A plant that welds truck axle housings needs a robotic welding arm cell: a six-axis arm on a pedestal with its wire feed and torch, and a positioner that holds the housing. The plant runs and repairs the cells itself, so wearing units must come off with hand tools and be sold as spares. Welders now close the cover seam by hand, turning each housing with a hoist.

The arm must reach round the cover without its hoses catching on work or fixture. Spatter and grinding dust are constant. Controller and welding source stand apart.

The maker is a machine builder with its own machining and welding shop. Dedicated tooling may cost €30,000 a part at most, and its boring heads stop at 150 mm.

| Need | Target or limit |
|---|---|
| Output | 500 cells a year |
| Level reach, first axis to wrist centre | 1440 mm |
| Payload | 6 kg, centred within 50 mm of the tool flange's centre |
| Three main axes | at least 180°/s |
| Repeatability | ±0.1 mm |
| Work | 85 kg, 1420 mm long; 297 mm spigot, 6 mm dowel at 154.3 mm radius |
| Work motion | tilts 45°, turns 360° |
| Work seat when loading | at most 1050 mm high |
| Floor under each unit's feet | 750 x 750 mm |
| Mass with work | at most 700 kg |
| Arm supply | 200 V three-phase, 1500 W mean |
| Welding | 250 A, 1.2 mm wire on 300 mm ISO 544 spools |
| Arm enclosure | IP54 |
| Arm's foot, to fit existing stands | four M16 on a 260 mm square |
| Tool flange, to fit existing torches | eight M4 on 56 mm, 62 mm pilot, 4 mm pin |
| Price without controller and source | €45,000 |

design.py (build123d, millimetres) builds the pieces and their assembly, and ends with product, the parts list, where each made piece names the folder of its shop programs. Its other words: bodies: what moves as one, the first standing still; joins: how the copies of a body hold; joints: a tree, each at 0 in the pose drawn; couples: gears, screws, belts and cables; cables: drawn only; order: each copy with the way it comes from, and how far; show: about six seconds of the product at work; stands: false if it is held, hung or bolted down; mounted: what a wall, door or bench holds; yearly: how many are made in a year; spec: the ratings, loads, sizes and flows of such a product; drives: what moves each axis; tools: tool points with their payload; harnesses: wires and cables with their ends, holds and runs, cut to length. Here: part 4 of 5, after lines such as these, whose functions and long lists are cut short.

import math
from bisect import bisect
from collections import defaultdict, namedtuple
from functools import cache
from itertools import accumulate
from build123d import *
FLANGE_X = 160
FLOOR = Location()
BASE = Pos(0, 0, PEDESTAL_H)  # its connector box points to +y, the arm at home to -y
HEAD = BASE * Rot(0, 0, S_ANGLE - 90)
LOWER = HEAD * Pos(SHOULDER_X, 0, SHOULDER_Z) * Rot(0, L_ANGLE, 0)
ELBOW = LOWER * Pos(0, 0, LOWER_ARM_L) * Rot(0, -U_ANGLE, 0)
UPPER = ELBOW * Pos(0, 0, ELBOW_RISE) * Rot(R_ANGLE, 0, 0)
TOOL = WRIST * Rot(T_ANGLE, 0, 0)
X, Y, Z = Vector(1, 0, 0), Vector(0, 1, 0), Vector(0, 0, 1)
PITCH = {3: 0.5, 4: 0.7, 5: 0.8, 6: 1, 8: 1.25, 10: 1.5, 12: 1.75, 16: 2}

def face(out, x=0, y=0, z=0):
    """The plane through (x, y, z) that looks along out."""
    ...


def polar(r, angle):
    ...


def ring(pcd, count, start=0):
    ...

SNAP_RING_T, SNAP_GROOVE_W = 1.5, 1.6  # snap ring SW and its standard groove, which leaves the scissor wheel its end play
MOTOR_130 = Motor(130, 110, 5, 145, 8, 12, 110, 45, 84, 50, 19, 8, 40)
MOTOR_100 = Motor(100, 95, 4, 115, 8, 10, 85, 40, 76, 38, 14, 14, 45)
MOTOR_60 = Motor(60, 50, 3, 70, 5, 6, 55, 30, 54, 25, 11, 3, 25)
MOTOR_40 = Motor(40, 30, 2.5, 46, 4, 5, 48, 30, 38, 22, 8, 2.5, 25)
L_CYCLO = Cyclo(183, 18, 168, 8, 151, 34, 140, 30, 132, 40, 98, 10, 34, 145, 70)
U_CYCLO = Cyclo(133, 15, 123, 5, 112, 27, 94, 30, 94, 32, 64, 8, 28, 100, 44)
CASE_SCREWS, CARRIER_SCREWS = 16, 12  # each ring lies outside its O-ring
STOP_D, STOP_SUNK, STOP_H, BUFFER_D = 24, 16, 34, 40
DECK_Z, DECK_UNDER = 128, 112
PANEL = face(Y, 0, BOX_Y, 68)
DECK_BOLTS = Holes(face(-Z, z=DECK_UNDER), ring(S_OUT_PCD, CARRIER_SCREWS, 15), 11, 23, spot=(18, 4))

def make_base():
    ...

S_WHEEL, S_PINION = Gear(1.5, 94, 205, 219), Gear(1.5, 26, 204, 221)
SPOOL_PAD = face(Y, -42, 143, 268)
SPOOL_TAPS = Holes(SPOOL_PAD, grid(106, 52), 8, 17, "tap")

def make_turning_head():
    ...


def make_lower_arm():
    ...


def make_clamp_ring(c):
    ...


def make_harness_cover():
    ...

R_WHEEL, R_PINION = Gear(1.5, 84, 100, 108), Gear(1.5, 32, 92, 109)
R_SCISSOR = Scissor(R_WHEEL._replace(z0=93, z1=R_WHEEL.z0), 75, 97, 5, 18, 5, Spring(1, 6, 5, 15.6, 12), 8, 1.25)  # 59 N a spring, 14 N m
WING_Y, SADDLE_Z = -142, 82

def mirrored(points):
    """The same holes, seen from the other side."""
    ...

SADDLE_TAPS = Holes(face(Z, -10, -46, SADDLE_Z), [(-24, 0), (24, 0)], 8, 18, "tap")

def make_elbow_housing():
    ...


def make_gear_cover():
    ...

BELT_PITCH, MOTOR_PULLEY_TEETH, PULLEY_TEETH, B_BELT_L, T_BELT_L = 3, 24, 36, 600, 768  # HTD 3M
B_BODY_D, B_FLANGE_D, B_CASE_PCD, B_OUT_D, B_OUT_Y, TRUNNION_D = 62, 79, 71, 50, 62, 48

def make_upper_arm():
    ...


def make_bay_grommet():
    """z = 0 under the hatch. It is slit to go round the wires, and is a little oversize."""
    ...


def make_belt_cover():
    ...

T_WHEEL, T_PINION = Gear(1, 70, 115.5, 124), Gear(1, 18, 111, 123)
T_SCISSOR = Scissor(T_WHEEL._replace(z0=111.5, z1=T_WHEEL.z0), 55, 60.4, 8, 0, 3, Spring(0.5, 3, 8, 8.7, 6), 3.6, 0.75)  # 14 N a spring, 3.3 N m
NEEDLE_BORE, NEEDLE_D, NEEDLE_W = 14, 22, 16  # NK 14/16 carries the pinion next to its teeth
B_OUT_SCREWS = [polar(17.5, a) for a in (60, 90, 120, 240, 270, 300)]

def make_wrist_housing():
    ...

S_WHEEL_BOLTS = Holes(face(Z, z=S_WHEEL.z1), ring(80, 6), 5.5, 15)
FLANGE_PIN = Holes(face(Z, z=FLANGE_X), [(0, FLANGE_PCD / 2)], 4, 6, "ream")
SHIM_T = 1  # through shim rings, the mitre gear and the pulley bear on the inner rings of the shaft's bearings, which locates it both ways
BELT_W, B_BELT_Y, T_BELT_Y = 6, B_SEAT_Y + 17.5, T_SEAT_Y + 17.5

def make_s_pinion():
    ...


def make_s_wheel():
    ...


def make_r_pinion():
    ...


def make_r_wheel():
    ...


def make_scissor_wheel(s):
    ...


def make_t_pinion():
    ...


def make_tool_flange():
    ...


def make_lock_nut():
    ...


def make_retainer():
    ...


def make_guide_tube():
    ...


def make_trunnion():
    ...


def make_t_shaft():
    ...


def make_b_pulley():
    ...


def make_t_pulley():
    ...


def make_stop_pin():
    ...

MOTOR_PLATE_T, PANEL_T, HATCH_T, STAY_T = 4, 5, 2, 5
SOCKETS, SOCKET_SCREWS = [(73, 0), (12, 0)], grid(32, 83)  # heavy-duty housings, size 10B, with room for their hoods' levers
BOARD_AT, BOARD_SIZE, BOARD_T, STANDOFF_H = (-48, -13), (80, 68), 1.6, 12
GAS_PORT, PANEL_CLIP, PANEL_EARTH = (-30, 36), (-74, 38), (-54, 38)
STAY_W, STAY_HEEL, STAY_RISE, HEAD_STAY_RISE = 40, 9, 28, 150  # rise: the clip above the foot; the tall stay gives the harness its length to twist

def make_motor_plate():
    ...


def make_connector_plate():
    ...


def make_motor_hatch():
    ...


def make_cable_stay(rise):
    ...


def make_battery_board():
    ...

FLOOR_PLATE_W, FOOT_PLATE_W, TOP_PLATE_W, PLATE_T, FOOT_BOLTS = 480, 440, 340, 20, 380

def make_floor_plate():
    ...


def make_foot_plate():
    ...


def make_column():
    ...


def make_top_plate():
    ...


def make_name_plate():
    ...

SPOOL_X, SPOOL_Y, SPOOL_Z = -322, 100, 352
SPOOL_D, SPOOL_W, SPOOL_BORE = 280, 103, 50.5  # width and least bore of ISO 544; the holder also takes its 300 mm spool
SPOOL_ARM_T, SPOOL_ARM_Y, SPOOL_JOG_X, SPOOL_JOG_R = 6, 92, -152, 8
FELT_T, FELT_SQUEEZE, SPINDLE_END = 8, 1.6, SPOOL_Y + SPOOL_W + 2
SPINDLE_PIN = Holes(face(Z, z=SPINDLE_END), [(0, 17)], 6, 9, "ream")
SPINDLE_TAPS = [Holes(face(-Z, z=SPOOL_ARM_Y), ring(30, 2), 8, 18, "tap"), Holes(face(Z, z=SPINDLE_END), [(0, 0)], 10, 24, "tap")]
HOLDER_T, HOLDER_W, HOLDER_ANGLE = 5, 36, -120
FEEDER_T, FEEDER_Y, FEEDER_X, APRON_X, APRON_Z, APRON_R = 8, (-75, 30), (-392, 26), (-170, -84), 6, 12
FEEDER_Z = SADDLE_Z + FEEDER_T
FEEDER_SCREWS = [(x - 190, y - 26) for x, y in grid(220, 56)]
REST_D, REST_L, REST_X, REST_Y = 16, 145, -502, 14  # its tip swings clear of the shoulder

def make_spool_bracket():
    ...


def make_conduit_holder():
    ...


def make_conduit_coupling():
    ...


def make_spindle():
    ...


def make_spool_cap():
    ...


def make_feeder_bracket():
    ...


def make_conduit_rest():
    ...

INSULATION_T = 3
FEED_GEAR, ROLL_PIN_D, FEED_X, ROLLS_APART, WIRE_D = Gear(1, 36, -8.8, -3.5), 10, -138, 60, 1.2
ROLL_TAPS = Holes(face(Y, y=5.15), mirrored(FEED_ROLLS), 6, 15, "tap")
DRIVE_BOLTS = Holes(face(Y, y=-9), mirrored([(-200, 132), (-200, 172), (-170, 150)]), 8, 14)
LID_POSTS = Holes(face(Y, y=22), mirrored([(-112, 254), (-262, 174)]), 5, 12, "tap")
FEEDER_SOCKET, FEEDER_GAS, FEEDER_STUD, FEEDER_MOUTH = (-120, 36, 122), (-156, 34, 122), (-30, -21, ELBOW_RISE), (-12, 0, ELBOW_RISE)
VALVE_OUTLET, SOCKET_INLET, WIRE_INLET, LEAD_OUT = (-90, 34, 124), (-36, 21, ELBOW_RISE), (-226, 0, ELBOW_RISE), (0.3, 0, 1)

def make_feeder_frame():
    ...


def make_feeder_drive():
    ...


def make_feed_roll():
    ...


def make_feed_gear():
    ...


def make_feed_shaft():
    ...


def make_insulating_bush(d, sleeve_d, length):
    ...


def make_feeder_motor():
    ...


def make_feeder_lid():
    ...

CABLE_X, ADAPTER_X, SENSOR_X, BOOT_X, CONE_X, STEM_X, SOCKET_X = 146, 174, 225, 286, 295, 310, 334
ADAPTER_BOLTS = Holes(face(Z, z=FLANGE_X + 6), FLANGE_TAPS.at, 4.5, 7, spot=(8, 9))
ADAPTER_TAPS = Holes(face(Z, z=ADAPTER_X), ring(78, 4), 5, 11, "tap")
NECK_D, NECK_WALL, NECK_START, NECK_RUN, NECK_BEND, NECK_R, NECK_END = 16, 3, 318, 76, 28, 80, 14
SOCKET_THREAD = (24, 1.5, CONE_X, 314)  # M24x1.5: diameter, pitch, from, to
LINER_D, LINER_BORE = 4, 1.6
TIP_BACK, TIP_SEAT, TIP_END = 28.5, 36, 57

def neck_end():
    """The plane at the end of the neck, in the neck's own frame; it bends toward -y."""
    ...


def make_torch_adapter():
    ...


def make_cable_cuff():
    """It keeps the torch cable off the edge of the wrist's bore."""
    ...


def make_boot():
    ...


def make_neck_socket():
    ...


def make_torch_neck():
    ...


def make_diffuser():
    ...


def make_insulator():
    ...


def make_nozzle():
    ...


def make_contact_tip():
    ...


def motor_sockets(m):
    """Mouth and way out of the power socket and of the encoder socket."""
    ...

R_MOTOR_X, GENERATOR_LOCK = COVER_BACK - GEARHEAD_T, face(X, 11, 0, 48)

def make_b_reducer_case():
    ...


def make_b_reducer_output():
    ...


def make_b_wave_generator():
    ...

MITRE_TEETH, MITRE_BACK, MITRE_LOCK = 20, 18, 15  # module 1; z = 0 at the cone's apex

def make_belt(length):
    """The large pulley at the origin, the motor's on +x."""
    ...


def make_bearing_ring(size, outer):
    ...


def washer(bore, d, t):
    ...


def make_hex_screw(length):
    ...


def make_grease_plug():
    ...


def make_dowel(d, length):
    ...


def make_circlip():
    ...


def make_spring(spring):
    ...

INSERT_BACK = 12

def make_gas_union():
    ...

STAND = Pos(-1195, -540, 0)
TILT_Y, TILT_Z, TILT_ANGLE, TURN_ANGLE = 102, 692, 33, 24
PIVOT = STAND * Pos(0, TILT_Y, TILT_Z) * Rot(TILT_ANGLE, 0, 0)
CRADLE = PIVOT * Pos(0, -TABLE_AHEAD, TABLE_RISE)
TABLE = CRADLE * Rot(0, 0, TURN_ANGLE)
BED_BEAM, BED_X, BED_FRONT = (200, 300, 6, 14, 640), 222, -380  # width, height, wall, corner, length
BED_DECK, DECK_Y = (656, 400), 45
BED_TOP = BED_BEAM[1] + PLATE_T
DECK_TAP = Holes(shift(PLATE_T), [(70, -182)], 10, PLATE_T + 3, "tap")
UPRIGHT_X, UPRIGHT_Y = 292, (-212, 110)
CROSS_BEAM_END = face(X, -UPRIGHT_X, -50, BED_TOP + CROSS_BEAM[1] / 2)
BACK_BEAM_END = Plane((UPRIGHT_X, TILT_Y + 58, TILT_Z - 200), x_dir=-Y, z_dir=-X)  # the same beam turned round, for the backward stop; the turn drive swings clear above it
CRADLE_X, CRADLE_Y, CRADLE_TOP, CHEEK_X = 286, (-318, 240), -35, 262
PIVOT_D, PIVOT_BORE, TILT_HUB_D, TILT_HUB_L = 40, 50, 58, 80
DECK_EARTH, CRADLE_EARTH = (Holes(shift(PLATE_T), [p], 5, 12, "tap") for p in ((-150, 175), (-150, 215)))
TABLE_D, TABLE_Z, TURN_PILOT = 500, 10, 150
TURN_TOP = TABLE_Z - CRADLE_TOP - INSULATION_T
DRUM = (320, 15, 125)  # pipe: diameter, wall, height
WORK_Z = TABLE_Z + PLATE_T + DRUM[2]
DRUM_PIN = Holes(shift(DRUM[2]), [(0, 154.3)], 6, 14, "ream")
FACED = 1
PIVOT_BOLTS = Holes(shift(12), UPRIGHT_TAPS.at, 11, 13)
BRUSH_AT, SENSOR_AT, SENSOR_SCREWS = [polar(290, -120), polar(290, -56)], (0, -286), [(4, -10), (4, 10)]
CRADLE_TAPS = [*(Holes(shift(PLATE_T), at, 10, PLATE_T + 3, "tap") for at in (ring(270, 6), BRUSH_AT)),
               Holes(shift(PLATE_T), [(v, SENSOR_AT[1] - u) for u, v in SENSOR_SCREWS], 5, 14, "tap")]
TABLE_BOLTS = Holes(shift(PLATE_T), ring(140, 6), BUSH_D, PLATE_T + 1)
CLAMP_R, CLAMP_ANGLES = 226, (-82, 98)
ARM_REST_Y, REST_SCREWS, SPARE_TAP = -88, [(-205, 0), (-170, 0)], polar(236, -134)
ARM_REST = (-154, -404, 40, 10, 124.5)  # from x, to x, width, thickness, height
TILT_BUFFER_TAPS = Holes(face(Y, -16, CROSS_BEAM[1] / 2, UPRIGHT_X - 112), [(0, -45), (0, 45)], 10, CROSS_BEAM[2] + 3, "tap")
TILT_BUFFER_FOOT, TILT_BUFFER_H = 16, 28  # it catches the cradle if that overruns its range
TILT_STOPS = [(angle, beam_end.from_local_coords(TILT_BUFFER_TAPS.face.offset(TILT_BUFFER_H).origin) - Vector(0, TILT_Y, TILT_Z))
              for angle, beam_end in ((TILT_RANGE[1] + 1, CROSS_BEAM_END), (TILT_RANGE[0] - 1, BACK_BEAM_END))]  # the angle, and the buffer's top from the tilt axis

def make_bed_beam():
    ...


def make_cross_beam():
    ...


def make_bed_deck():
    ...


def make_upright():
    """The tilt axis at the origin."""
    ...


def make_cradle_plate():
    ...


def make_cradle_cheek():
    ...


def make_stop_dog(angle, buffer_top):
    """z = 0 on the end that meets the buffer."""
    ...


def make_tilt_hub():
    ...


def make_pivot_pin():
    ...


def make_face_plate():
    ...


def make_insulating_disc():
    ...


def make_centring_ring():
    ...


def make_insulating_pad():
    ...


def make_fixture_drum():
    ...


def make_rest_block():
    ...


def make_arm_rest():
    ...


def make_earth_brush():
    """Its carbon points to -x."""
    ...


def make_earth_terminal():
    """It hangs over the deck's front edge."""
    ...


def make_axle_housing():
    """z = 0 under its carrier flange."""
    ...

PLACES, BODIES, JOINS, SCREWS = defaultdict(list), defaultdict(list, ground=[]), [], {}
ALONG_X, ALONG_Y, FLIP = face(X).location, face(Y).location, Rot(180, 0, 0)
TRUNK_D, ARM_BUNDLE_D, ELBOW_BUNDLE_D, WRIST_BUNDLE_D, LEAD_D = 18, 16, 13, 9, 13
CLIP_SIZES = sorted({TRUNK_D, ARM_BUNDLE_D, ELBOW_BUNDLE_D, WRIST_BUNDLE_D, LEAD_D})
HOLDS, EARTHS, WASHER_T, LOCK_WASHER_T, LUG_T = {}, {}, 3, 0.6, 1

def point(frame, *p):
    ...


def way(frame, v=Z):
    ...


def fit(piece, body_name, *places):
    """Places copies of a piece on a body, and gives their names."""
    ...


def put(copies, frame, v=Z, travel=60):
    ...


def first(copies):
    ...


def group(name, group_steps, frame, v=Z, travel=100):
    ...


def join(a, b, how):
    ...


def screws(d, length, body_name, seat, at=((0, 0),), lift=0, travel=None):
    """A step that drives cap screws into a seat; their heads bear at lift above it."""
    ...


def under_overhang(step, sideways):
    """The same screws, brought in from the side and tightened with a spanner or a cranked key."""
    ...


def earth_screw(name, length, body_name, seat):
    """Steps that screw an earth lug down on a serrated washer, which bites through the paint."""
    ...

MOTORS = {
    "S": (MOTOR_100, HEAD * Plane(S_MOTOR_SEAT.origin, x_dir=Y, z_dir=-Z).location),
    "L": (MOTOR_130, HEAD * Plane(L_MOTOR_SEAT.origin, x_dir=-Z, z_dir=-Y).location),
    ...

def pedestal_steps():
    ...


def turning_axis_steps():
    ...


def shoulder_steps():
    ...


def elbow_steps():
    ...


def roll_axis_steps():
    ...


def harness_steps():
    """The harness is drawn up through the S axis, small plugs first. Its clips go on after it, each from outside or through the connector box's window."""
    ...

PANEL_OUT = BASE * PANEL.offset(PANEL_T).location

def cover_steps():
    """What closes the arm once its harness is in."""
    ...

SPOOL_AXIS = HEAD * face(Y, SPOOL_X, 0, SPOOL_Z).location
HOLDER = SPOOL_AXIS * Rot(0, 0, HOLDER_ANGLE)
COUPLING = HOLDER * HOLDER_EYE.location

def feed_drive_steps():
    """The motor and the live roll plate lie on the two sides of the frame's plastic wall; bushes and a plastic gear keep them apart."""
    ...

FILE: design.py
def wire_supply_steps():
    bracket, saddle = fit("Feeder bracket", "elbow", ELBOW), ELBOW * SADDLE_TAPS.face.location
    rest = join(fit("Conduit rest", "elbow", ELBOW * face(X, REST_X, REST_Y, FEEDER_Z + REST_D / 2).location), bracket, "weld")  # MAG
    feeder = [first(bracket), put(rest, ELBOW), put(fit("Feeder frame", "elbow", ELBOW), ELBOW),
              screws(6, 16, "elbow", ELBOW * face(-Z, z=SADDLE_Z).location, mirrored(FEEDER_SCREWS)),
              *feed_drive_steps(),
              put(fit("Feeder lid", "elbow", ELBOW), ELBOW, Y, 90), screws(5, 12, "elbow", ELBOW * LID_POSTS.face.location, LID_POSTS.at, 2)]
    cap, spindle = SPOOL_AXIS * Pos(0, 0, SPOOL_Y + SPOOL_W + FELT_T - FELT_SQUEEZE), fit("Spindle", "head", SPOOL_AXIS)
    holder = [first(fit("Spool bracket", "head", HEAD)), put(spindle, SPOOL_AXIS), put(fit("Conduit holder", "head", HOLDER), HOLDER, -Z),
              put(join(fit("Dowel 6x20", "head", SPOOL_AXIS * Pos(*SPINDLE_PIN.at[0], SPINDLE_END - SPINDLE_PIN.depth)), spindle, "press"), SPOOL_AXIS),
              screws(8, 25, "head", SPOOL_AXIS * SPINDLE_TAPS[0].face.location, SPINDLE_TAPS[0].at, SPOOL_ARM_T + HOLDER_T),
              put(fit("Conduit coupling", "head", COUPLING), COUPLING), put(fit("Nut M10", "head", COUPLING * Pos(0, 0, -HOLDER_T) * FLIP), COUPLING, -Z, 20)]
    return [*group("feeder", feeder, ELBOW, -X), screws(8, 22, "elbow", saddle, SADDLE_TAPS.at, FEEDER_T),
            put(fit("Nut M10", "elbow", ELBOW * face(-Y, *FEEDER_STUD).offset(3 * LUG_T).location), ELBOW, -Y, 20),
            put(join(fit("Stud boot", "elbow", ELBOW * Plane(FEEDER_STUD, x_dir=LEAD_OUT, z_dir=-Y).location), ["Socket shroud-1"], "press"), ELBOW, -Y, 30),
            *group("spool holder", holder, HEAD, Y), screws(8, 20, "head", HEAD * SPOOL_PAD.location, SPOOL_TAPS.at, SPOOL_ARM_T),
            put(fit("Spool", "spool", SPOOL_AXIS * Pos(0, 0, SPOOL_Y)) + fit("Wire coil", "spool", SPOOL_AXIS * Pos(0, 0, SPOOL_Y + 6)), SPOOL_AXIS, Z, 130),
            put(fit("Brake felt", "head", SPOOL_AXIS * Pos(0, 0, SPOOL_Y + SPOOL_W - FELT_SQUEEZE / 2)), cap), put(fit("Spool cap", "head", cap), cap), screws(10, 30, "head", cap, lift=8)]


TORCH_END = TOOL * ALONG_X * neck_end().location


def torch_steps():
    axis = TOOL * ALONG_X
    neck = fit("Torch neck", "tool", axis)
    swan = [first(neck), put(join(fit("Neck socket", "tool", axis), neck, "solder"), axis, -Z),
            put(join(fit("Diffuser", "tool", TORCH_END), neck, "solder"), TORCH_END),  # both are silver brazed by flame
            {"put": join(fit("Neck jacket", "tool", axis), ["Neck socket-1"], "press"), "in_place": "threaded"}, {"put": fit("Neck liner", "tool", axis), "in_place": "threaded"}]
    return [put(join(fit("Dowel 4x10", "tool", axis * Pos(*FLANGE_PIN.at[0], FLANGE_X - 6)), ["Tool flange-1"], "press"), axis),
            put(fit("Torch adapter", "tool", axis), axis), screws(4, 12, "tool", axis * ADAPTER_BOLTS.face.location, ADAPTER_BOLTS.at),
            put(fit("Shock sensor", "tool", axis) + fit("Union nut", "tool", axis), axis), screws(5, 25, "tool", axis, ADAPTER_TAPS.at, ADAPTER_X + 16, 70),
            put(join(fit("Boot", "tool", axis), ["Shock sensor-1"], "press"), axis, Z, 90),  # stretched over its two seats
            put(join(fit("Cable cuff", "tool", axis), ["Shock sensor-1"], "press"), axis, -Z, 70),
            *group("swan neck", swan, axis, Z, 190),
            *(put(fit(piece, "tool", TORCH_END), TORCH_END) for piece in ("Insulator", "Contact tip", "Nozzle"))]


def insulated_screws(length, body_name, seat, at=((0, 0),)):
    places = [seat * Pos(*p) for p in at]
    return [put(fit("Insulating bush M10", body_name, *places), seat), put(fit("Washer M10", body_name, *(p * Pos(0, 0, INSULATION_T) for p in places)), seat),
            screws(10, length, body_name, seat, at, INSULATION_T + 2)]


def on_pad(piece, body_name, seat):
    """Steps that screw a part of the welding return down, insulated."""
    return [put(fit("Insulating pad", body_name, seat), seat), put(fit(piece, body_name, seat * Pos(0, 0, INSULATION_T)), seat),
            *insulated_screws(35, body_name, seat * Pos(0, 0, INSULATION_T + 12))]


def positioner_steps():
    beams = fit("Bed beam", "ground", *(STAND * face(Y, x, BED_FRONT, BED_BEAM[1] / 2).location for x in (-BED_X, BED_X)))
    deck = join(fit("Bed deck", "ground", STAND * Pos(0, DECK_Y, BED_BEAM[1])), beams, "weld")  # MAG fillet welds
    uprights = join(fit("Upright", "ground", *(STAND * face(X, x, TILT_Y, TILT_Z).location for x in (-UPRIGHT_X - PLATE_T, UPRIGHT_X))), deck, "weld")
    cross = join(fit("Cross beam", "ground", STAND * CROSS_BEAM_END.location), deck + uprights, "weld")
    back = join(fit("Cross beam", "ground", STAND * BACK_BEAM_END.location), uprights, "weld")
    top, table = CRADLE * Pos(0, 0, CRADLE_TOP), TABLE * Pos(0, 0, TABLE_Z + PLATE_T)
    plate = fit("Cradle plate", "cradle", top * Pos(0, 0, -PLATE_T))
    cheeks = join(fit("Cradle cheek", "cradle", *(PIVOT * face(X, x).location for x in (-CHEEK_X - PLATE_T, CHEEK_X))), plate, "weld")
    hubs = [put(join(fit("Tilt hub", "cradle", PIVOT * face(X * side, side * (CHEEK_X + PLATE_T - TILT_HUB_L)).location), [cheek], "weld"), PIVOT, -X * side, 30)
            for side, cheek in zip((-1, 1), cheeks)]  # MAG fillets, on one mandrel through the rough bores
    dogs = join([fit(piece, "cradle", PIVOT * Rot(-angle, 0, 0) * Pos(buffer_top))[0] for piece, (angle, buffer_top) in zip(("Stop dog", "Back dog"), TILT_STOPS)],
                plate, "weld")  # MAG fillets on their open sides
    cradle = [first(plate), put(dogs, top, -Z), put(cheeks, top, -Z), *hubs, put(join(fit("Pivot bush", "cradle", PIVOT * face(-X, -CHEEK_X).location), ["Tilt hub-1"], "press"), CRADLE, -X)]
    left, right = (STAND * face(X * side, side * (UPRIGHT_X + PLATE_T - FACED), TILT_Y, TILT_Z).location for side in (-1, 1))
    face_plate = fit("Face plate", "table", TABLE * Pos(0, 0, TABLE_Z))
    drum, rest = join(fit("Fixture drum", "table", table), face_plate, "weld"), table * Pos(0, ARM_REST_Y)
    buffers = [beam * TILT_BUFFER_TAPS.face.location for beam in PLACES["Cross beam"]]
    fixture = [first(face_plate), put(drum, table), put(join(fit("Centring ring", "table", TABLE * Pos(0, 0, TABLE_Z)), face_plate, "press"), table, -Z),
               put(join(fit("Dowel 6x20", "table", table * Pos(*DRUM_PIN.at[0], DRUM[2] - DRUM_PIN.depth)), drum, "press"), table),
               put(fit("Hex screw M10x16", "table", table * Pos(*SPARE_TAP)), table)]  # it keeps spatter out of a spare clamp hole
    bar = fit("Arm rest", "table", rest)
    prop = [first(bar), put(join(fit("Rest block", "table", rest * Pos(ARM_REST[1] + ARM_REST[3] / 2, 34, ARM_REST[4])), bar, "weld"), rest)]
    outward = lambda frame, p: frame * Pos(*p) * Rot(0, 0, math.degrees(math.atan2(p[1], p[0])))
    clamps = [outward(table, polar(CLAMP_R, a)) for a in CLAMP_ANGLES]
    terminal = STAND * Pos(0, DECK_Y, BED_TOP) * Pos(*DECK_TAP.at[0])
    work = fit("Axle housing", "table", TABLE * Pos(0, 0, WORK_Z))
    return [*group("bed", [first(deck), put(beams, FLOOR, -Z), put(cross, FLOOR), put(uprights, FLOOR), put(back, FLOOR)], FLOOR),
            put(fit("Tilt buffer", "ground", *buffers), buffers[0]),
            put(fit("Hex screw M10x25", "ground", *(b * Pos(*p, TILT_BUFFER_FOOT) for b in buffers for p in TILT_BUFFER_TAPS.at)), buffers[0]),
            *group("cradle", cradle, CRADLE, Z, 300), *on_pad("Earth terminal", "ground", terminal),
            *earth_screw("bed", 12, "ground", STAND * Pos(0, DECK_Y, BED_TOP) * Pos(*DECK_EARTH.at[0])), *earth_screw("cradle", 12, "cradle", top * Pos(*CRADLE_EARTH.at[0])),
            put(fit("Pivot pin", "ground", left), left, Z, 80), screws(10, 30, "ground", left, PIVOT_BOLTS.at, 12),
            put(fit("Tilt gearbox", "ground", right) + fit("Tilt motor", "ground", right) + fit("Tilt shaft", "cradle", right * Rot(0, 0, TILT_ANGLE)), right, Z, 140),
            screws(10, 30, "ground", right, PIVOT_BOLTS.at, 12, 115),
            put(fit("Turn drive", "cradle", top) + fit("Turn output", "table", TABLE * Pos(0, 0, CRADLE_TOP)), top, Z, 180), screws(10, 30, "cradle", top, CRADLE_TAPS[0].at, 14),
            put(fit("Insulating disc", "table", TABLE * Pos(0, 0, TABLE_Z - INSULATION_T)), table),
            *group("fixture", fixture, table), *insulated_screws(45, "table", table, TABLE_BOLTS.at),
            *(step for p in BRUSH_AT for step in on_pad("Earth brush", "cradle", outward(top, p))),
            put(fit("Table sensor", "cradle", outward(top, SENSOR_AT)), top), screws(5, 22, "cradle", outward(top, SENSOR_AT), SENSOR_SCREWS, 12),
            *group("arm rest", prop, rest), screws(10, 25, "table", rest, REST_SCREWS, ARM_REST[3]), put(work, table),
            *(put(fit("Work clamp", "table", c), c, X, 120) for c in clamps),
            *under_overhang(put(fit("Hex screw M10x30", "table", *(c * Pos(0, 0, 14) for c in clamps)), table, Z, 31), [way(c, X) for c in clamps])]


ORDER = [*pedestal_steps(), *turning_axis_steps(), *shoulder_steps(), *elbow_steps(), *roll_axis_steps(), *wire_supply_steps(), *harness_steps(), *cover_steps(),
         *torch_steps(), *group("positioner", positioner_steps(), FLOOR, -Y, 1200)]


# ---------------------------------------------------------------- wiring
# The controller and the welding source stand in cabinets of their own; their cables end at the base.
#   200 V three-phase, one servo amplifier an axis: S and U 5.6 A, L 9 A, R 1.6 A, B and T 0.9 A, peaks 3 times that; socket 1, harness "Arm".
#   24 V brake supply, one output an axis, 0.4 A each; the brakes close without it; socket 1, harness "Arm".
#   5 V encoder supply, 0.5 A, and six serial lines to the servo board; socket 2, "Encoder link", battery board, "Arm". The 3.6 V cell keeps the turn counts.
#   Each screen goes from its encoder's case to the board, through the board's standoffs to the earthed connector plate, and on through socket 2.
#   24 V from the welding source: feed motor 3.3 A, gas valve 0.2 A; socket 1, "Arm". The shock sensor's contact goes by the torch cable and the feeder to the same socket.
#   Welding current, 250 A: "Welding lead", feeder, "Torch cable", tip, work, face plate, brushes, "Work lead".
#   The positioner's two motors and its home switch hang on two further amplifiers; "Tilt motor", "Turn motor", "Home switch".
#   Gas: union, "Arm", valve, "Feeder link", "Torch cable", neck, diffuser, nozzle. Wire: spool, conduit, rolls, liner, tip.
#   Earth: a core to each motor, "Base earth" on the casting, "Plate earth" and "Positioner earth". Each rail has its breaker or fuse in its cabinet.
#   Stop buttons, fence and shock sensor open the safety board's contactors, which cut the 200 V and the brake supply.
AXES = "SLURBT"
ENCODER_PLUGS = dict(zip(AXES, [(x, y) for y in (4, -10) for x in (-24, 0, 24)]))
TRUNK_PLUG = (0, -26)
TRUNK_PINS = ["+5V", "0V", "+5V", "0V", *(f"{axis}_DATA_{line}" for axis in AXES for line in "PN"), "SCREEN", "SCREEN"]
MOTOR_LEADS = {MOTOR_130: ("M17 6", "M12 8", "AWG16 PTFE", 9), MOTOR_100: ("M17 6", "M12 8", "AWG18 PTFE", 5.6),
               MOTOR_60: ("M12 power 6", "M12 8", "AWG22 PTFE", 1.6), MOTOR_40: ("Micro-Fit 2x3", "JST GH 7", "AWG22 PTFE", 0.9)}


def encoder_nets(axis):
    return ["+5V", "0V", "BACKUP", "0V", f"{axis}_DATA_P", f"{axis}_DATA_N", "SCREEN"]


def end(copy, by, frame, at, out, **more):
    return {**({"on": copy} if copy else {}), "by": by, "at": point(frame, *at), "out": way(frame, out), **more}


def breakout(frame, at, along):
    return {"at": point(frame, *at), "along": way(frame, along)}


def run(start, length, finish, frame=FLOOR, *points, **more):
    return {"via": [start, length, *(point(frame, *p) for p in points), finish], **more}


def base_socket(k):
    return end(f"Socket housing-{k}", "heavy-duty 42", PANEL_OUT, (*SOCKETS[k - 1], -INSERT_BACK), -Z, drawn=f"Socket insert-{k}", amps=10, keyed="coding pins")


def arm_harness():
    ends = {"socket": base_socket(1), "gas in": end("Gas union-1", "fitting", BASE * PANEL.location, (*GAS_PORT, -16), -Z),
            "feeder": end("Feeder frame-1", "M17 7", ELBOW, FEEDER_SOCKET, Y, keyed="seven-pole insert"), "gas out": end("Feeder frame-1", "fitting", ELBOW, FEEDER_GAS, Y)}
    loads, cables = [], [{"kind": "PU hose 6x4", "d": 6, "from": "gas in", "to": "gas out"}]
    for k, axis in enumerate(AXES, 1):
        m, place = MOTORS[axis]
        power, signal, size, amps = MOTOR_LEADS[m]
        copy = 1 + (axis in "UT")
        for name, part, by, socket in zip(("power", "encoder"), ("brake", "encoder"), (power, signal), motor_sockets(m)):
            ends[f"{axis} {name}"] = end(f"Motor {m.square} {part}-{copy}", by, place, *socket, row=way(place, X), keyed=f"marker sleeve {axis}")
        ends[f"{axis} board"] = {"board": "Battery board-1", "ref": f"J{k}", "keyed": f"marker sleeve {axis}"}
        lines = [*((f"{axis}_{phase}", f"{size} {colour}", amps) for phase, colour in zip("UVW", ("red", "white", "blue"))), ("PE", f"{size} green-yellow", 0),
                 (f"{axis}_BRAKE", "AWG22 PTFE yellow", 0.4), ("BRAKE_0V", "AWG22 PTFE black", 0.4)]
        loads += [(net, f"{axis} power.{pin}", *wire) for pin, (net, *wire) in enumerate(lines, 1)]
        cores = zip(encoder_nets(axis), ("red", "black", "orange", "grey", "blue", "white", "green"), (0.08, 0.08, 0, 0, 0, 0, 0))  # the last is the screen's sleeved drain wire
        cables.append({"kind": "7x0.08 screened twisted-pair robot cable", "d": 4.3, "from": f"{axis} board", "to": f"{axis} encoder",
                       "cores": [[net, str(pin), str(pin), *core] for pin, (net, *core) in enumerate(cores, 1)]})
    feeder = [("FEED_P", "AWG20 PTFE brown", 3.3), ("FEED_N", "AWG20 PTFE grey", 3.3), ("GAS", "AWG22 PTFE violet", 0.2), ("GAS_0V", "AWG22 PTFE black", 0.2),
              ("SHOCK_A", "AWG22 PTFE orange", 0.02), ("SHOCK_B", "AWG22 PTFE orange", 0.02)]
    loads += [(net, f"feeder.{pin}", *wire) for pin, (net, *wire) in enumerate(feeder, 1)]
    holds = {**{name: HOLDS[name] for name in ("base", "head", "deck", "arm low", "arm high", "wing", "roll", "bay", "shelf")},
             "L y": breakout(HEAD, (26, 112, 410), (0.2, 1, -0.6)),
             "elbow y": breakout(ELBOW, (5, -100, 178), (-0.5, 0.85, -0.15)), "shelf y": breakout(ELBOW, (-7, 36, 96), (-0.3, 1, -0.2)),
             "rear y": breakout(ELBOW, (-75, 68, 72), -X)}
    # Single wires lie in closed, spatter-proof sleeving. Along the S and R axes they are loose and greased in it, so that each takes the twist by itself.
    sleeve = {"cover": "sleeve"}
    runs = [*(run(f"{axis} board", length, "base") for axis, length in zip(AXES, (155, 145, 140) * 2)), run("socket", 165, "base", **sleeve), run("gas in", 150, "base"),
            run("base", 560, "head", BASE, (0, 110, 56), (0, 45, 42), (0, 4, 85), (0, 0, 140), (0, 0, 235), (0, 4, 330), **sleeve),
            run("head", 215, "S power", HEAD, (6, 30, 462), (22, 62, 420), (10, 62, 362), **sleeve), run("head", 190, "S encoder", HEAD, (10, 24, 456), (30, 48, 430), (4, 48, 396)),
            run("head", 175, "L y", HEAD, (4, 36, 462), (16, 78, 446), **sleeve), run("L y", 100, "L power", **sleeve), run("L y", 140, "L encoder"),
            run("head", 275, "deck", HEAD, (1, -26, 452), (8, -62, 410), (18, -70, 345), **sleeve), run("deck", 430, "arm low", HEAD, (85, -205, 335), (135, -255, 420), (175, -222, 530), **sleeve),
            run("arm low", 322, "arm high", **sleeve), run("arm high", 400, "wing", LOWER, (-38, -236, 550), (-44, -262, 625), (-8, -204, 692), **sleeve),
            run("wing", 155, "elbow y", ELBOW, (72, -154, 162), (36, -138, 182), **sleeve),
            run("elbow y", 140, "roll", ELBOW, (-16, -52, 168), (-8, -10, 171), **sleeve), run("roll", 325, "bay", UPPER, (70, -1, -23), (170, -6, -23), (222, -28, -41), **sleeve),
            run("bay", 58, "T power"), run("bay", 58, "T encoder"), run("bay", 145, "B power", UPPER, (350, -48, -54)), run("bay", 145, "B encoder", UPPER, (350, -48, -38)),
            run("elbow y", 135, "shelf", ELBOW, (-8, -56, 128), **sleeve), run("shelf", 45, "shelf y", **sleeve),
            run("shelf y", 115, "R power", ELBOW, (-4, 84, 72), (-20, 104, 60), **sleeve), run("shelf y", 86, "rear y", **sleeve),
            run("rear y", 205, "R encoder", ELBOW, (-108, 88, 62), (-88, 108, 60)),
            run("rear y", 125, "feeder", ELBOW, (-122, 96, 84), (-122, 108, 112), **sleeve), run("rear y", 160, "gas out", ELBOW, (-138, 80, 80), (-158, 76, 116)),
            run("rear y", 245, "U power", ELBOW, (-112, 70, 36), (-112, 78, -60), (-88, 80, -92), **sleeve), run("rear y", 275, "U encoder", ELBOW, (-122, 82, 36), (-112, 115, -55), (-80, 119, -88))]
    return {"name": "Arm", "after": "Spool cap-1", "ends": ends, "holds": holds, "runs": runs, "cables": cables,
            "wires": [[net, f"socket.{pin}", *rest] for pin, (net, *rest) in enumerate(loads, 1)]}


def lead(name, kind, d, amps, start, finish, *runs):
    """A harness of one ready-made cable, d across, from end a to end b."""
    return {"name": name, "ends": {"a": start, "b": finish}, "holds": {r["via"][0]: HOLDS[r["via"][0]] for r in runs[1:]}, "runs": list(runs),
            "cables": [{"kind": kind, "d": d, "from": "a", "to": "b", "amps": amps}]}


def earth(name, ends, *runs, **more):
    """A harness of protective earth wire from each end to the next."""
    return {"name": name, "ends": ends, "runs": list(runs), "wires": [["PE", f"{r['via'][0]}.1", f"{r['via'][-1]}.1", "6 mm2 flex green-yellow"] for r in runs], **more}


WELD_AMPS = 250
WELDING_CABLE, SERVO_CABLE = ("robot welding cable, extra fine stranded", LEAD_D, WELD_AMPS), ("hybrid servo robot cable", 10, 4.4)
BRUSHES, TILT_DRIVE = PLACES["Earth brush"], PLACES["Tilt motor"][0]
HARNESSES = [
    arm_harness(),
    {"name": "Encoder link", "after": "Battery board-1", "ends": {"socket": base_socket(2), "board": {"board": "Battery board-1", "ref": "J7"}},
     "runs": [run("socket", 150, "board", BASE, (12, 232, 64), (-44, 228, 52))],
     "cables": [{"kind": "18x0.14 screened twisted-pair cable", "d": 6.5, "from": "socket", "to": "board",
                 "cores": [[net, str(pin), str(pin), "green" if net == "SCREEN" else "white" if pin % 2 else "blue", 0.25 * (pin <= 4)] for pin, net in enumerate(TRUNK_PINS, 1)]}]},
    lead("Welding lead", *WELDING_CABLE, end(None, "open", BASE, (-84, 400, 110), (0, -1, -0.1)), end("Feeder drive-1", "ring M10", ELBOW, FEEDER_STUD, LEAD_OUT, row=way(ELBOW, -Y)),
         run("a", 145, "lead base"), run("lead base", 975, "lead deck", BASE, (-103, 295, -99), (-204, 280, -158), (-309, 250, -46), (-255, 220, 84), (-118, 200, 200)),
         run("lead deck", 620, "lead low", HEAD, (58, -230, 295), (148, -290, 300), (215, -280, 400), (225, -230, 506)), run("lead low", 164, "lead high"),
         run("lead high", 650, "lead wing", LOWER, (8, -250, 400), (14, -330, 540), (125, -175, 700)), run("lead wing", 375, "b", ELBOW, (125, -160, 220), (55, -130, 280), (-8, -50, 275))),
    # The torch cable: copper ropes, gas hose and sensor pair lie loose round the wire liner, so that the jacket can twist.
    # Each end is a one-piece power pin that is clamped in its socket
    {"name": "Torch cable", "ends": {"a": end("Feeder drive-1", "mould", ELBOW, FEEDER_MOUTH, X), "b": end("Shock sensor-1", "mould", TOOL, (CABLE_X, 0, 0), -X)},
     "runs": [run("a", 845, "b", UPPER, (100, 0, 2), (215, 0, 10), (321, 0, 47), (423, 0, 75), (500, 0, 79), (570, 0, 58), (628, 0, 13), cover="sleeve")],
     "wires": [*(["WELD", f"a.{pin}", f"b.{pin}", "10 mm2 silicone black", WELD_AMPS / 7] for pin in range(1, 8)),
               *([net, f"a.{pin}", f"b.{pin}", "AWG22 PTFE orange", 0.02] for pin, net in enumerate(("SHOCK_A", "SHOCK_B"), 8))],
     "cables": [{"kind": "PU hose 6x4", "d": 6, "from": "a", "to": "b"}, {"kind": "wire liner hose 4x1.6", "d": LINER_D, "from": "a", "to": "b"}]},
    # A hose nipple and two tabs at each end
    {"name": "Feeder link", "ends": {"a": end("Feeder frame-1", "mould", ELBOW, VALVE_OUTLET, Y), "b": end("Feeder drive-1", "mould", ELBOW, SOCKET_INLET, Y)},
     "runs": [run("a", 150, "b", ELBOW, (-88, 78, 160), (-56, 72, 198), cover="sleeve")],
     "wires": [[net, f"a.{pin}", f"b.{pin}", "AWG22 PTFE orange", 0.02] for pin, net in enumerate(("SHOCK_A", "SHOCK_B"), 1)], "cables": [{"kind": "PU hose 6x4", "d": 6, "from": "a", "to": "b"}]},
    earth("Base earth", {"a": end(*EARTHS["base"], (0, 0, 0), Y), "b": end(None, "open", BASE, (42, 380, 20), Z)}, run("a", 185, "b")),
    earth("Plate earth", {"a": end(*EARTHS["strap"], (0, 0, 0), -X), "b": end(*EARTHS["plate"], (0, 0, 0), -Y)},
          run("a", 165, "b", BASE, (-64, 284, 146), (-58, 310, 104)), after=EARTHS["strap"][0]),
    earth("Positioner earth", {"a": end(*EARTHS["cradle"], (0, 0, 0), Y), "b": end(*EARTHS["bed"], (0, 0, 0), Y), "c": end(None, "open", STAND, (-120, 400, 250), -Y)},
          run("a", 760, "b", STAND, (-150, 360, 620)), run("b", 195, "c")),
    lead("Feed motor", "2x0.75 cable", 6, 3.3, end("Feeder motor-1", "lead", ELBOW, (-138, -56, 225), X), end("Feeder frame-1", "Mini-Fit 2", ELBOW, (-90, -23, 122), -Y),
         run("a", 150, "b", ELBOW, (-98, -58, 200), (-90, -60, 145))),
    lead("Brush link", *WELDING_CABLE, end("Earth brush-1", "screw", BRUSHES[0], (-16, 9, 37), X), end("Earth brush-2", "screw", BRUSHES[1], (-16, -9, 37), X),
         run("a", 480, "b", CRADLE, (-130, -335, 0), (0, -385, 0), (150, -335, 0))),
    lead("Work lead", *WELDING_CABLE, end("Earth brush-2", "screw", BRUSHES[1], (-16, 9, 37), X), end("Earth terminal-1", "screw", PLACES["Earth terminal"][0], (36, -39, -6), X),
         run("a", 660, "b", STAND, (226, -310, 500), (236, -290, 360), (200, -215, 312))),
    lead("Tilt motor", *SERVO_CABLE, end("Tilt motor-1", "lead", TILT_DRIVE, (60, -214, 94), X), end(None, "open", STAND, (406, 420, 200), Z), run("a", 430, "b")),
    lead("Turn motor", *SERVO_CABLE, end("Turn drive-1", "lead", CRADLE, (0, 50, -120), Y), end(None, "open", STAND, (120, 460, 480), -Y), run("a", 490, "b")),
    lead("Home switch", "sensor cable", 4, 0.02, end("Table sensor-1", "lead", PLACES["Table sensor"][0], (-30, 0, 25), -X),
         end("Turn drive-1", "M8 3", CRADLE, (0, -120, CRADLE_TOP + 25), -Y), run("a", 110, "b"))]

# ---------------------------------------------------------------- the list of pieces
BLUE, RED, BLACK, WORN = "#1648b4 paint", "#4a1712 paint", "black paint", "#5e504c paint"
S235, A356, GEAR_STEEL, BAR_ALU, SHEET_ALU = "mild steel S235", "aluminium A356", "case-hardening steel 16MnCr5", "aluminium 6061-T6", "aluminium 5052-H32"
TOUGH_STEEL, PHENOLIC = "alloy steel 42CrMo4", "phenolic laminate"
MADE = {
    "Floor plate": (S235, RED),
    "Foot plate": (S235, RED),
    "Column": (S235, RED),
    "Top plate": (S235, RED),
    "Name plate": (SHEET_ALU, "aluminium"),
    "Base": ("cast iron", BLUE),
    "Turning head": (A356, BLUE),
    "Lower arm": (A356, BLUE),
    "Harness cover": (A356, BLUE),
    "Elbow housing": (A356, BLUE),
    "Gear cover": (A356, BLUE),
    "Upper arm": (A356, BLUE),
    "Belt cover": (A356, BLUE),
    "Wrist housing": (A356, BLUE),
    "S pinion": (GEAR_STEEL, "steel"),
    "S wheel": (GEAR_STEEL, "steel"),
    "R pinion": (GEAR_STEEL, "steel"),
    "R wheel": (GEAR_STEEL, "steel"),
    "T pinion": (GEAR_STEEL, "steel"),
    "Tool flange": (GEAR_STEEL, "steel"),
    "R scissor wheel": (TOUGH_STEEL, "steel"),
    "T scissor wheel": (TOUGH_STEEL, "steel"),
    "R scissor spring": ("spring steel", "steel"),
    "T scissor spring": ("spring steel", "steel"),
    "Lock nut": (TOUGH_STEEL, "steel"),
    "Retainer": (BAR_ALU, BLUE),
    "Guide tube": ("steel C45", "steel"),
    "Trunnion": ("steel C45", BLUE),
    "T shaft": (TOUGH_STEEL, "steel"),
    "B pulley": (BAR_ALU, "aluminium"),
    "T pulley": (BAR_ALU, "aluminium"),
    "Stop pin": (TOUGH_STEEL, "blackened steel"),
    "L clamp ring": ("steel C45", "blackened steel"),
    "U clamp ring": ("steel C45", "blackened steel"),
    "Motor plate": (S235, "zinc steel"),
    "Connector plate": (S235, BLUE),
    "Motor hatch": (SHEET_ALU, BLUE),
    "Cable stay": (S235, "zinc steel"),
    "Head stay": (S235, "zinc steel"),
    "Battery board": ("FR4", "green plastic"),
    "Spool bracket": (S235, "light grey paint"),
    "Spindle": (BAR_ALU, "aluminium"),
    "Spool cap": (BAR_ALU, BLACK),
    "Conduit holder": (S235, BLACK),
    "Feeder bracket": (S235, BLACK),
    "Conduit rest": (S235, BLACK),
    "Torch adapter": (BAR_ALU, "aluminium"),
    "Neck socket": ("brass C360", "silver"),
    "Torch neck": ("copper", "copper"),
    "Diffuser": ("brass C360", "brass"),
    "Insulator": (PHENOLIC, "#b09880 plastic"),
    "Nozzle": ("copper", "nickel"),
    "Bed beam": (S235, RED),
    "Bed deck": (S235, BLACK),
    "Cross beam": (S235, RED),
    "Upright": (S235, RED),
    "Cradle plate": (S235, WORN),
    "Cradle cheek": (S235, WORN),
    "Stop dog": (S235, WORN),
    "Back dog": (S235, WORN),
    "Tilt hub": (S235, WORN),
    "Pivot pin": ("steel C45", "blackened steel"),
    "Face plate": (S235, WORN),
    "Fixture drum": (S235, RED),
    "Arm rest": (S235, WORN),
    "Rest block": (S235, WORN),
    "Insulating disc": (PHENOLIC, "brown plastic"),
    "Centring ring": (PHENOLIC, "brown plastic"),
    "Insulating pad": (PHENOLIC, "brown plastic"),
}
PIECES = {name: {"folder": name.lower().replace(" ", "_"), "material": material, "finish": finish} for name, (material, finish) in MADE.items()}


def buy(sold_as, parts, finish="steel", material="steel", **more):
    """Lists a bought unit; parts gives the grams of each piece in which it is drawn."""
    PIECES.update({name: {"bought": sold_as, "finish": finish, "material": material, "grams": grams, **more} for name, grams in parts.items()})


def threads(piece, d, at, z0, z1, plane=Plane.XY, male=False, pitch=None):
    PIECES[piece].setdefault("threads", []).extend(
        {"male": male, "d": d, "pitch": pitch or PITCH[d], "from": point(plane.location, *p, z0), "to": point(plane.location, *p, z1)} for p in at)


CENTRE = [(0, 0)]
for m, rating, grams in ((MOTOR_130, "1700 W 5.4 N m", (4700, 1700, 1500, 300)), (MOTOR_100, "900 W 2.9 N m", (2500, 900, 900, 200)),
                         (MOTOR_60, "200 W 0.64 N m", (700, 250, 380, 70)), (MOTOR_40, "100 W 0.32 N m", (340, 110, 200, 50))):
    buy(f"AC servomotor 200 V {rating} at 3000 rpm, {m.square} mm flange, to {5000 if m.square >= 100 else 6000} rpm, with shaft seal, 24 V holding brake and absolute encoder",
        {f"Motor {m.square} {part}": g for part, g in zip(("stator", "rotor", "brake", "encoder"), grams)}, BLACK)
    PIECES[f"Motor {m.square} rotor"]["finish"] = "steel"
    if m.shaft >= 14:
        threads(f"Motor {m.square} rotor", 6, CENTRE, m.reach, m.reach - 16)
S_UNIT, L_RATIO, U_RATIO, R_UNIT, B_UNIT, T_UNIT = 32.54, 121, 126, 30, 50, 9
buy("hollow cycloidal reducer RV-50C 32.54:1, 490 N m, with main bearings and seal", {"S reducer case": 5200, "S reducer carrier": 8400, "S reducer input": 900})
threads("S reducer carrier", 10, DECK_BOLTS.at, DECK_Z, DECK_Z + 18)
threads("S reducer input", 5, S_WHEEL_BOLTS.at, S_WHEEL.z0, 194)
buy("cycloidal reducer size 60, 121:1, 600 N m, with main bearings and seal, carrier tapped to order 12 x M10 on 98", {"L reducer case": 3000, "L reducer carrier": 5600, "L input gear": 270})
buy("cycloidal reducer size 25, 126:1, 245 N m, with main bearings and seal, carrier tapped to order 12 x M8 on 64", {"U reducer case": 1300, "U reducer carrier": 2400, "U input gear": 140})
for axis, c in (("L", L_CYCLO), ("U", U_CYCLO)):
    threads(f"{axis} reducer carrier", c.out_screw, ring(c.out_pcd, CARRIER_SCREWS, 15), c.out, c.out - 2 * c.out_screw)
    PIECES[f"{axis} reducer case"]["finish"] = BLUE
buy("strain wave reducer size 17, 30:1, 8.8 N m, 60 mm frame, keyed output", {"R reducer case": 480, "R reducer output": 260, "R wave generator": 80})
PIECES["R reducer case"]["finish"] = BLUE
threads("R reducer output", 6, CENTRE, R_PINION.z1 - 1, R_PINION.z1 - 17)
threads("R wave generator", 4, CENTRE, 0, -5.5, GENERATOR_LOCK)
buy("hollow strain wave reducer size 17, high-torque series, 50:1, 21 N m, with crossed roller bearing, bored to order for a through shaft",
    {"B reducer case": 380, "B reducer output": 220, "B wave generator": 140})

threads("B reducer output", 4, B_OUT_SCREWS, B_OUT_Y, B_OUT_Y + 9)
buy("precision planetary gearbox 32 mm, 9:1, 4.5 N m, 6.5 peak, 15 arcmin, shaft in, keyed shaft out", {"T reducer case": 170, "T reducer input": 65, "T reducer output": 85})
buy(f"needle roller bearing NK 14/16 {NEEDLE_BORE}x{NEEDLE_D}x{NEEDLE_W}", {"Needle bearing": 21})
buy("crossed roller bearing RU124 80x165x22, sealed", {"Roller ring outer": 1500, "Roller ring inner": 1100})
for size, sold_as, grams in (("688", "BEARING 688", 4), ("6005", "BEARING 6005", 80),  # both are sealed on both sides
                             ("71813", "angular contact ball bearing 71813 AC 65x85x10, matched DB with light preload", 130)):
    buy(sold_as, {f"Bearing {size} inner": 0.4 * grams, f"Bearing {size} outer": 0.6 * grams})
buy("mitre gear module 1, 20 teeth, bore 6, hardened", {"Mitre gear": 12})
threads("Mitre gear", 3, CENTRE, 7, 3, face(X, z=MITRE_LOCK))
buy("timing pulley HTD 3M, 24 teeth, flanged, bore 8", {"Motor pulley": 12}, "aluminium", "aluminium")
threads("Motor pulley", 3, CENTRE, 8.5, 4, face(X, z=12))
for axis, length in (("B", B_BELT_L), ("T", T_BELT_L)):
    buy(f"timing belt HTD {length}-3M-{BELT_W}", {f"{axis} belt": 11}, "black rubber", "rubber CR")
for size in ("48x62x8", "55x63x5", "62x75x6", "75x90x8"):
    buy(f"radial shaft seal {size} NBR", {f"Lip seal {size[:2]}": 15}, "black rubber", "rubber NBR")
for size in ("32x4", "45x5"):
    buy(f"sealing end cap {size} NBR", {f"Sealing cap {size[:2]}": 8}, "black rubber", "rubber NBR")
for s in (R_SCISSOR, T_SCISSOR):
    buy(f"snap ring SW {s.hub}x{SNAP_RING_T}", {f"Snap ring {s.hub}": 5}, "blackened steel", "spring steel", flexible=True)
buy("circlip DIN 471 25x1.2", {"Circlip 25": 2}, "blackened steel", "spring steel", flexible=True)
buy(f"precision shim ring 8x10x{SHIM_T}", {"Shim ring": 0.2})
buy(f"rubber buffer sleeve {STOP_D}x{BUFFER_D}x{STOP_H - 3}, 90 Shore A", {"Stop buffer": 30}, "black rubber", "rubber NBR")
buy("split rubber grommet block for a 9 mm bundle", {"Bay grommet": 10}, "black rubber", "rubber NBR")
buy("heavy washer DIN 7349 6.4x17x3", {"Shaft washer": 5})
buy("serrated lock washer DIN 6798 A 5.3", {"Lock washer": 0.3}, "zinc steel", "spring steel")
buy("screw plug DIN 908 M10x1", {"Grease plug": 7}, "zinc steel")
threads("Grease plug", 10, CENTRE, 0, -8, male=True, pitch=1)
for d in CLIP_SIZES:
    buy(f"cushioned cable clip DIN 3016, {d} mm", {f"P-clip {d}": 10}, "zinc steel")
buy("heavy-duty bulkhead connector size 10B, 42 crimp contacts, 250 V 10 A", {"Socket housing": 130, "Socket insert": 70}, "grey paint", "aluminium")
buy("push-in bulkhead union 6 mm, M14x1", {"Gas union": 25}, "brass", "brass")
threads("Gas union", 14, CENTRE, PANEL_T, -4, male=True, pitch=1)
buy("spool of 1.2 mm welding wire, part used", {"Spool": 800, "Wire coil": 10000}, "black plastic", "PS")
PIECES["Wire coil"].update(finish="copper", material="steel")
buy(f"soft felt washer 50x78x{FELT_T}", {"Brake felt": 5}, "black felt", "felt")
buy("insulating bulkhead coupling M10 for wire conduit", {"Conduit coupling": 7}, "black plastic", "PA6-GF30")  # the wire is at welding potential
threads("Conduit coupling", 10, CENTRE, 0, -15, male=True)
buy("wire feeder frame with 24 V gas valve, noise filter and brass thread inserts", {"Feeder frame": 1100}, "black plastic", "PA6-GF30")
buy(f"four-roll wire drive for {WIRE_D} mm wire, with geared rolls and shrouded torch socket", {"Feeder drive": 1100, "Feed roll": 90, "Socket shroud": 20, "Feed gear": 10})
PIECES["Feeder drive"].update(finish="aluminium", material="aluminium")
for name in ("Socket shroud", "Feed gear"):
    PIECES[name].update(finish="black plastic", material="PA6-GF30")
buy("rubber terminal boot for an M10 lug", {"Stud boot": 15}, "black rubber", "rubber CR")
for d in (6, 10):
    buy(f"insulating shoulder bush M{d}", {f"Insulating bush M{d}": d / 4}, "brown plastic", PHENOLIC)
buy("wire feed worm gear motor 24 V 80 W, 2.5 N m at 180 rpm", {"Feeder motor": 2000, "Feed shaft": 200}, "aluminium", "aluminium")
PIECES["Feed shaft"].update(finish="steel", material="steel")
threads("Feed shaft", 6, CENTRE, 4.8, 4.8 - 16)
buy("wire feeder cover", {"Feeder lid": 150}, "clear", "PC")
threads("Feeder motor", 6, DRIVE_BOLTS.at, -DRIVE_BOLTS.depth, -DRIVE_BOLTS.depth - 13, DRIVE_BOLTS.face)
threads("Feeder frame", 5, LID_POSTS.at, 0, -LID_POSTS.depth, LID_POSTS.face)
threads("Feeder frame", 6, FEEDER_SCREWS, FEEDER_Z, FEEDER_Z + 10)
threads("Feeder drive", 6, ROLL_TAPS.at, 0, -ROLL_TAPS.depth, ROLL_TAPS.face)
threads("Feeder drive", 10, CENTRE, 0, 14, face(-Y, *FEEDER_STUD), male=True)
buy("torch mount with shock sensor, insulated, 350 A, with cone and captive plastic-clad union nut",
    {"Shock sensor": 950, "Union nut": 45}, "#b8aca0 paint", "aluminium")
threads("Union nut", SOCKET_THREAD[0], CENTRE, 330, CONE_X + 1, pitch=SOCKET_THREAD[1])
buy(f"glass-braided silicone sleeving {NECK_D}x2, 250 C", {"Neck jacket": 20}, "#b8aca0 rubber", "silicone")
buy("bend protector for the torch cable", {"Cable cuff": 40}, "black rubber", "rubber CR")
buy("shock sensor boot", {"Boot": 70}, "black rubber", "rubber CR")
buy("close-wound spiral liner 4x1.6", {"Neck liner": 22}, material="spring steel", flexible=True)
buy("contact tip M6 for 1.2 mm wire", {"Contact tip": 11}, "copper", "copper")
threads("Contact tip", 6, CENTRE, TIP_SEAT, TIP_BACK, male=True)
buy("servo gear motor 200 V 750 W with brake, worm stage and cycloidal reducer, 300:1", {"Tilt gearbox": 6000, "Tilt motor": 6500, "Tilt shaft": 1500}, BLACK)
PIECES["Tilt motor"]["finish"] = "#2a5ca8 paint"
buy("servo rotary table drive 200 V 400 W, 160:1, with brake", {"Turn drive": 17000, "Turn output": 7000}, BLACK)
threads("Turn output", 10, TABLE_BOLTS.at, TURN_TOP, TURN_TOP - 18)
buy("flanged bronze bush 32x40x22", {"Pivot bush": 95}, "bronze", "phosphor bronze")
buy("rubber buffer bar on an aluminium foot, 120 x 34", {"Tilt buffer": 190}, "black rubber", "aluminium")
buy("swing hook clamp M10, tempered steel", {"Work clamp": 1400}, "blackened steel")
buy("welding earth brush 400 A", {"Earth brush": 550}, "brass", "brass")
buy("welding return terminal 400 A, with cable socket", {"Earth terminal": 900}, BLACK, "brass")
buy("inductive home switch 24 V, block style, 8 mm range", {"Table sensor": 120}, "#e04a10 plastic", "PBT-GF30")  # it sees the arm rest pass 3 mm above it
buy("truck axle housing with its cover tacked on", {"Axle housing": 85000}, "#6b5346 paint", prop=True)
PIECES.update({name: {"bought": f"ISO4762 M{d}x{length}", "finish": "blackened steel"} for name, (d, length) in SCREWS.items()})
PIECES.update({f"Set screw {size}": {"bought": f"ISO4026 {size}"} for size in ("M3x4", "M4x6", "M6x6")})
PIECES.update({f"Dowel {size}": {"bought": f"ISO2338 {size}"} for size in ("3x8", "4x10", "5x12", "6x20")})
PIECES.update({name: {"bought": f"ORING {name.split()[1]}x2", "material": "rubber NBR"} for name in PLACES if name.startswith("O-ring")})
PIECES.update({"Standoff": {"bought": f"STANDOFF M3x{STANDOFF_H}"}, "Nut M10": {"bought": "ISO4032 M10"}, **{f"Washer M{d}": {"bought": f"ISO7089 M{d}"} for d in (10, 16)}})
PIECES.update({name: {"bought": f"ISO4017 {name.split()[2]}", "finish": "zinc steel"} for name in PLACES if name.startswith("Hex screw")})


# ---------------------------------------------------------------- joints and drives
def hinge(name, on_body, moves, frame, axis=Z, limits=None, angle=0, **more):
    return {"name": name, "type": "hinge", "on": on_body, "moves": moves, "at": point(frame, 0, 0, 0), "axis": way(frame, axis),
            **({"range": [v - angle for v in limits]} if limits else {}), **more}


def couple(follows, drive, ratio, follower, driver, **more):
    return {"follows": follows, "drive": drive, "ratio": ratio, "between": [follower, driver], **more}


def servo(joint, stator, torque, ratio, efficiency, speed, limit=(math.inf, math.inf), **more):
    """torque: the motor's rated and peak; limit: what its reducer bears, at the joint."""
    rated, peak = (round(min(t * ratio * efficiency, most), 1) for t, most in zip(torque, limit))
    return {"joint": joint, "by": [stator, stator.replace("stator", "rotor")], "rated": rated, "peak": peak, "speed": speed, "brake": True, **more}


def move(seconds, *angles, steady=False, **others):
    return {"move": {**dict(zip(AXES, angles)), **others}, "seconds": seconds, "steady": steady}


SEAM = [(3.4, -6.6, -14.5, 2, 15, 0), (5.7, -16.2, -29.9, 2, 28, -11), (8.6, -21.7, -39.4, 1, 35, -26), (12.4, -22.6, -42, -3, 35, -43), (17.7, -18.8, -38.2, -14, 26, -52)]
S_GEARS, R_GEARS, T_GEARS = S_WHEEL.teeth / S_PINION.teeth, R_WHEEL.teeth / R_PINION.teeth, T_WHEEL.teeth / T_PINION.teeth
BELT_RATIO = PULLEY_TEETH / MOTOR_PULLEY_TEETH
# The conduit is 1.9 m long: at full reach its ends are 1.75 m apart. Its slack lies to the left of the head and behind it.
CONDUIT = [("elbow", ELBOW, WIRE_INLET, -X), ("elbow", ELBOW, (-300, 1, 195), (-1, 0.1, -0.25)), ("elbow", ELBOW, (-346, 34, 146), (-0.1, 0.4, -1)),
           ("elbow", ELBOW, (-312, 64, 54), (0.55, 0.4, -1)), ("head", HEAD, (230, 220, 748), (-0.8, -0.2, -0.6)),
           ("head", HEAD, (-530, -36, 551), (-1, 0.15, -0.2)), ("head", HEAD, (-590, 124, 515), (0.6, 0.55, -0.5)), ("head", COUPLING, (0, 0, 18), -Z)]


def copies(piece, shape):
    return [place * shape for place in PLACES[piece]]


if __name__ == "__main__":
    assembly = Compound(children=[
        *copies("Floor plate", make_floor_plate()),  # Floor plate
        *copies("Foot plate", make_foot_plate()),  # Foot plate
        *copies("Column", make_column()),  # Column
        *copies("Top plate", make_top_plate()),  # Top plate
        *copies("Name plate", make_name_plate()),  # Name plate
        *copies("Base", make_base()),  # Base
        *copies("Turning head", make_turning_head()),  # Turning head
        *copies("Lower arm", make_lower_arm()),  # Lower arm
        *copies("Harness cover", make_harness_cover()),  # Harness cover
        *copies("Elbow housing", make_elbow_housing()),  # Elbow housing
        *copies("Gear cover", make_gear_cover()),  # Gear cover
        *copies("Upper arm", make_upper_arm()),  # Upper arm
        *copies("Belt cover", make_belt_cover()),  # Belt cover
        *copies("Wrist housing", make_wrist_housing()),  # Wrist housing
        *copies("S pinion", make_s_pinion()),  # S pinion
        *copies("S wheel", make_s_wheel()),  # S wheel
        *copies("R pinion", make_r_pinion()),  # R pinion
        *copies("R wheel", make_r_wheel()),  # R wheel
        *copies("T pinion", make_t_pinion()),  # T pinion
        *copies("Tool flange", make_tool_flange()),  # Tool flange
        *copies("R scissor wheel", make_scissor_wheel(R_SCISSOR)),  # R scissor wheel
        *copies("T scissor wheel", make_scissor_wheel(T_SCISSOR)),  # T scissor wheel
        *copies("R scissor spring", make_spring(R_SCISSOR.spring)),  # R scissor spring
        *copies("T scissor spring", make_spring(T_SCISSOR.spring)),  # T scissor spring
        *copies("Lock nut", make_lock_nut()),  # Lock nut
        *copies("Retainer", make_retainer()),  # Retainer
        *copies("Guide tube", make_guide_tube()),  # Guide tube
        *copies("Trunnion", make_trunnion()),  # Trunnion
        *copies("T shaft", make_t_shaft()),  # T shaft
        *copies("B pulley", make_b_pulley()),  # B pulley
        *copies("T pulley", make_t_pulley()),  # T pulley
        *copies("Stop pin", make_stop_pin()),  # Stop pin
        *copies("L clamp ring", make_clamp_ring(L_CYCLO)),  # L clamp ring
        *copies("U clamp ring", make_clamp_ring(U_CYCLO)),  # U clamp ring
        *copies("Motor plate", make_motor_plate()),  # Motor plate
        *copies("Connector plate", make_connector_plate()),  # Connector plate
        *copies("Motor hatch", make_motor_hatch()),  # Motor hatch
        *copies("Cable stay", make_cable_stay(STAY_RISE)),  # Cable stay
        *copies("Head stay", make_cable_stay(HEAD_STAY_RISE)),  # Head stay
        *copies("Battery board", make_battery_board()),  # Battery board
        *copies("Spool bracket", make_spool_bracket()),  # Spool bracket
        *copies("Spindle", make_spindle()),  # Spindle
        *copies("Spool cap", make_spool_cap()),  # Spool cap
        *copies("Conduit holder", make_conduit_holder()),  # Conduit holder
        *copies("Feeder bracket", make_feeder_bracket()),  # Feeder bracket
        *copies("Conduit rest", make_conduit_rest()),  # Conduit rest
        *copies("Torch adapter", make_torch_adapter()),  # Torch adapter
        *copies("Neck socket", make_neck_socket()),  # Neck socket
        *copies("Torch neck", make_torch_neck()),  # Torch neck
        *copies("Diffuser", make_diffuser()),  # Diffuser
        *copies("Insulator", make_insulator()),  # Insulator
        *copies("Nozzle", make_nozzle()),  # Nozzle
        *copies("Bed beam", make_bed_beam()),  # Bed beam
        *copies("Bed deck", make_bed_deck()),  # Bed deck
        *copies("Cross beam", make_cross_beam()),  # Cross beam
        *copies("Upright", make_upright()),  # Upright
        *copies("Cradle plate", make_cradle_plate()),  # Cradle plate
        *copies("Cradle cheek", make_cradle_cheek()),  # Cradle cheek
        *copies("Stop dog", make_stop_dog(*TILT_STOPS[0])),  # Stop dog
        *copies("Back dog", make_stop_dog(*TILT_STOPS[1])),  # Back dog
        *copies("Tilt hub", make_tilt_hub()),  # Tilt hub
        *copies("Pivot pin", make_pivot_pin()),  # Pivot pin
        *copies("Face plate", make_face_plate()),  # Face plate
        *copies("Fixture drum", make_fixture_drum()),  # Fixture drum
        *copies("Arm rest", make_arm_rest()),  # Arm rest
        *copies("Rest block", make_rest_block()),  # Rest block
        *copies("Insulating disc", make_insulating_disc()),  # Insulating disc
        *copies("Centring ring", make_centring_ring()),  # Centring ring
        *copies("Insulating pad", make_insulating_pad()),  # Insulating pad
        *copies("Axle housing", make_axle_housing()),  # Axle housing
        *copies("B belt", make_belt(B_BELT_L)),  # B belt
        *copies("B reducer case", make_b_reducer_case()),  # B reducer case
        *copies("B reducer output", make_b_reducer_output()),  # B reducer output
        *copies("B wave generator", make_b_wave_generator()),  # B wave generator
        *copies("Bay grommet", make_bay_grommet()),  # Bay grommet
        *copies("Bearing 688 inner", make_bearing_ring("688", outer=False)),  # Bearing 688 inner
        *copies("Bearing 688 outer", make_bearing_ring("688", outer=True)),  # Bearing 688 outer
        *copies("Bearing 6005 inner", make_bearing_ring("6005", outer=False)),  # Bearing 6005 inner
        *copies("Bearing 6005 outer", make_bearing_ring("6005", outer=True)),  # Bearing 6005 outer
        *copies("Bearing 71813 inner", make_bearing_ring("71813", outer=False)),  # Bearing 71813 inner
        *copies("Bearing 71813 outer", make_bearing_ring("71813", outer=True)),  # Bearing 71813 outer
        *copies("Boot", make_boot()),  # Boot
        *copies("Brake felt", washer(SPOOL_BORE, 78, FELT_T)),  # Brake felt
        *copies("Cable cuff", make_cable_cuff()),  # Cable cuff
        *copies("Circlip 25", make_circlip()),  # Circlip 25
        *copies("Conduit coupling", make_conduit_coupling()),  # Conduit coupling
        *copies("Contact tip", make_contact_tip()),  # Contact tip
        *copies("Dowel 3x8", make_dowel(3, 8)),  # Dowel 3x8
        *copies("Dowel 4x10", make_dowel(4, 10)),  # Dowel 4x10
        *copies("Dowel 5x12", make_dowel(5, 12)),  # Dowel 5x12
        *copies("Dowel 6x20", make_dowel(6, 20)),  # Dowel 6x20
        *copies("Earth brush", make_earth_brush()),  # Earth brush
        *copies("Earth terminal", make_earth_terminal()),  # Earth terminal
        *copies("Feed gear", make_feed_gear()),  # Feed gear
        *copies("Feed roll", make_feed_roll()),  # Feed roll
        *copies("Feed shaft", make_feed_shaft()),  # Feed shaft
        *copies("Feeder drive", make_feeder_drive()),  # Feeder drive
        *copies("Feeder frame", make_feeder_frame()),  # Feeder frame
        *copies("Feeder lid", make_feeder_lid()),  # Feeder lid
        *copies("Feeder motor", make_feeder_motor()),  # Feeder motor
        *copies("Gas union", make_gas_union()),  # Gas union
        *copies("Grease plug", make_grease_plug()),  # Grease plug
        *copies("Hex screw M10x16", make_hex_screw(16)),  # Hex screw M10x16
        *copies("Hex screw M10x25", make_hex_screw(25)),  # Hex screw M10x25
        *copies("Hex screw M10x30", make_hex_screw(30)),  # Hex screw M10x30
        *copies("Insulating bush M6", make_insulating_bush(6, DRIVE_BOLTS.d, 12)),  # Insulating bush M6
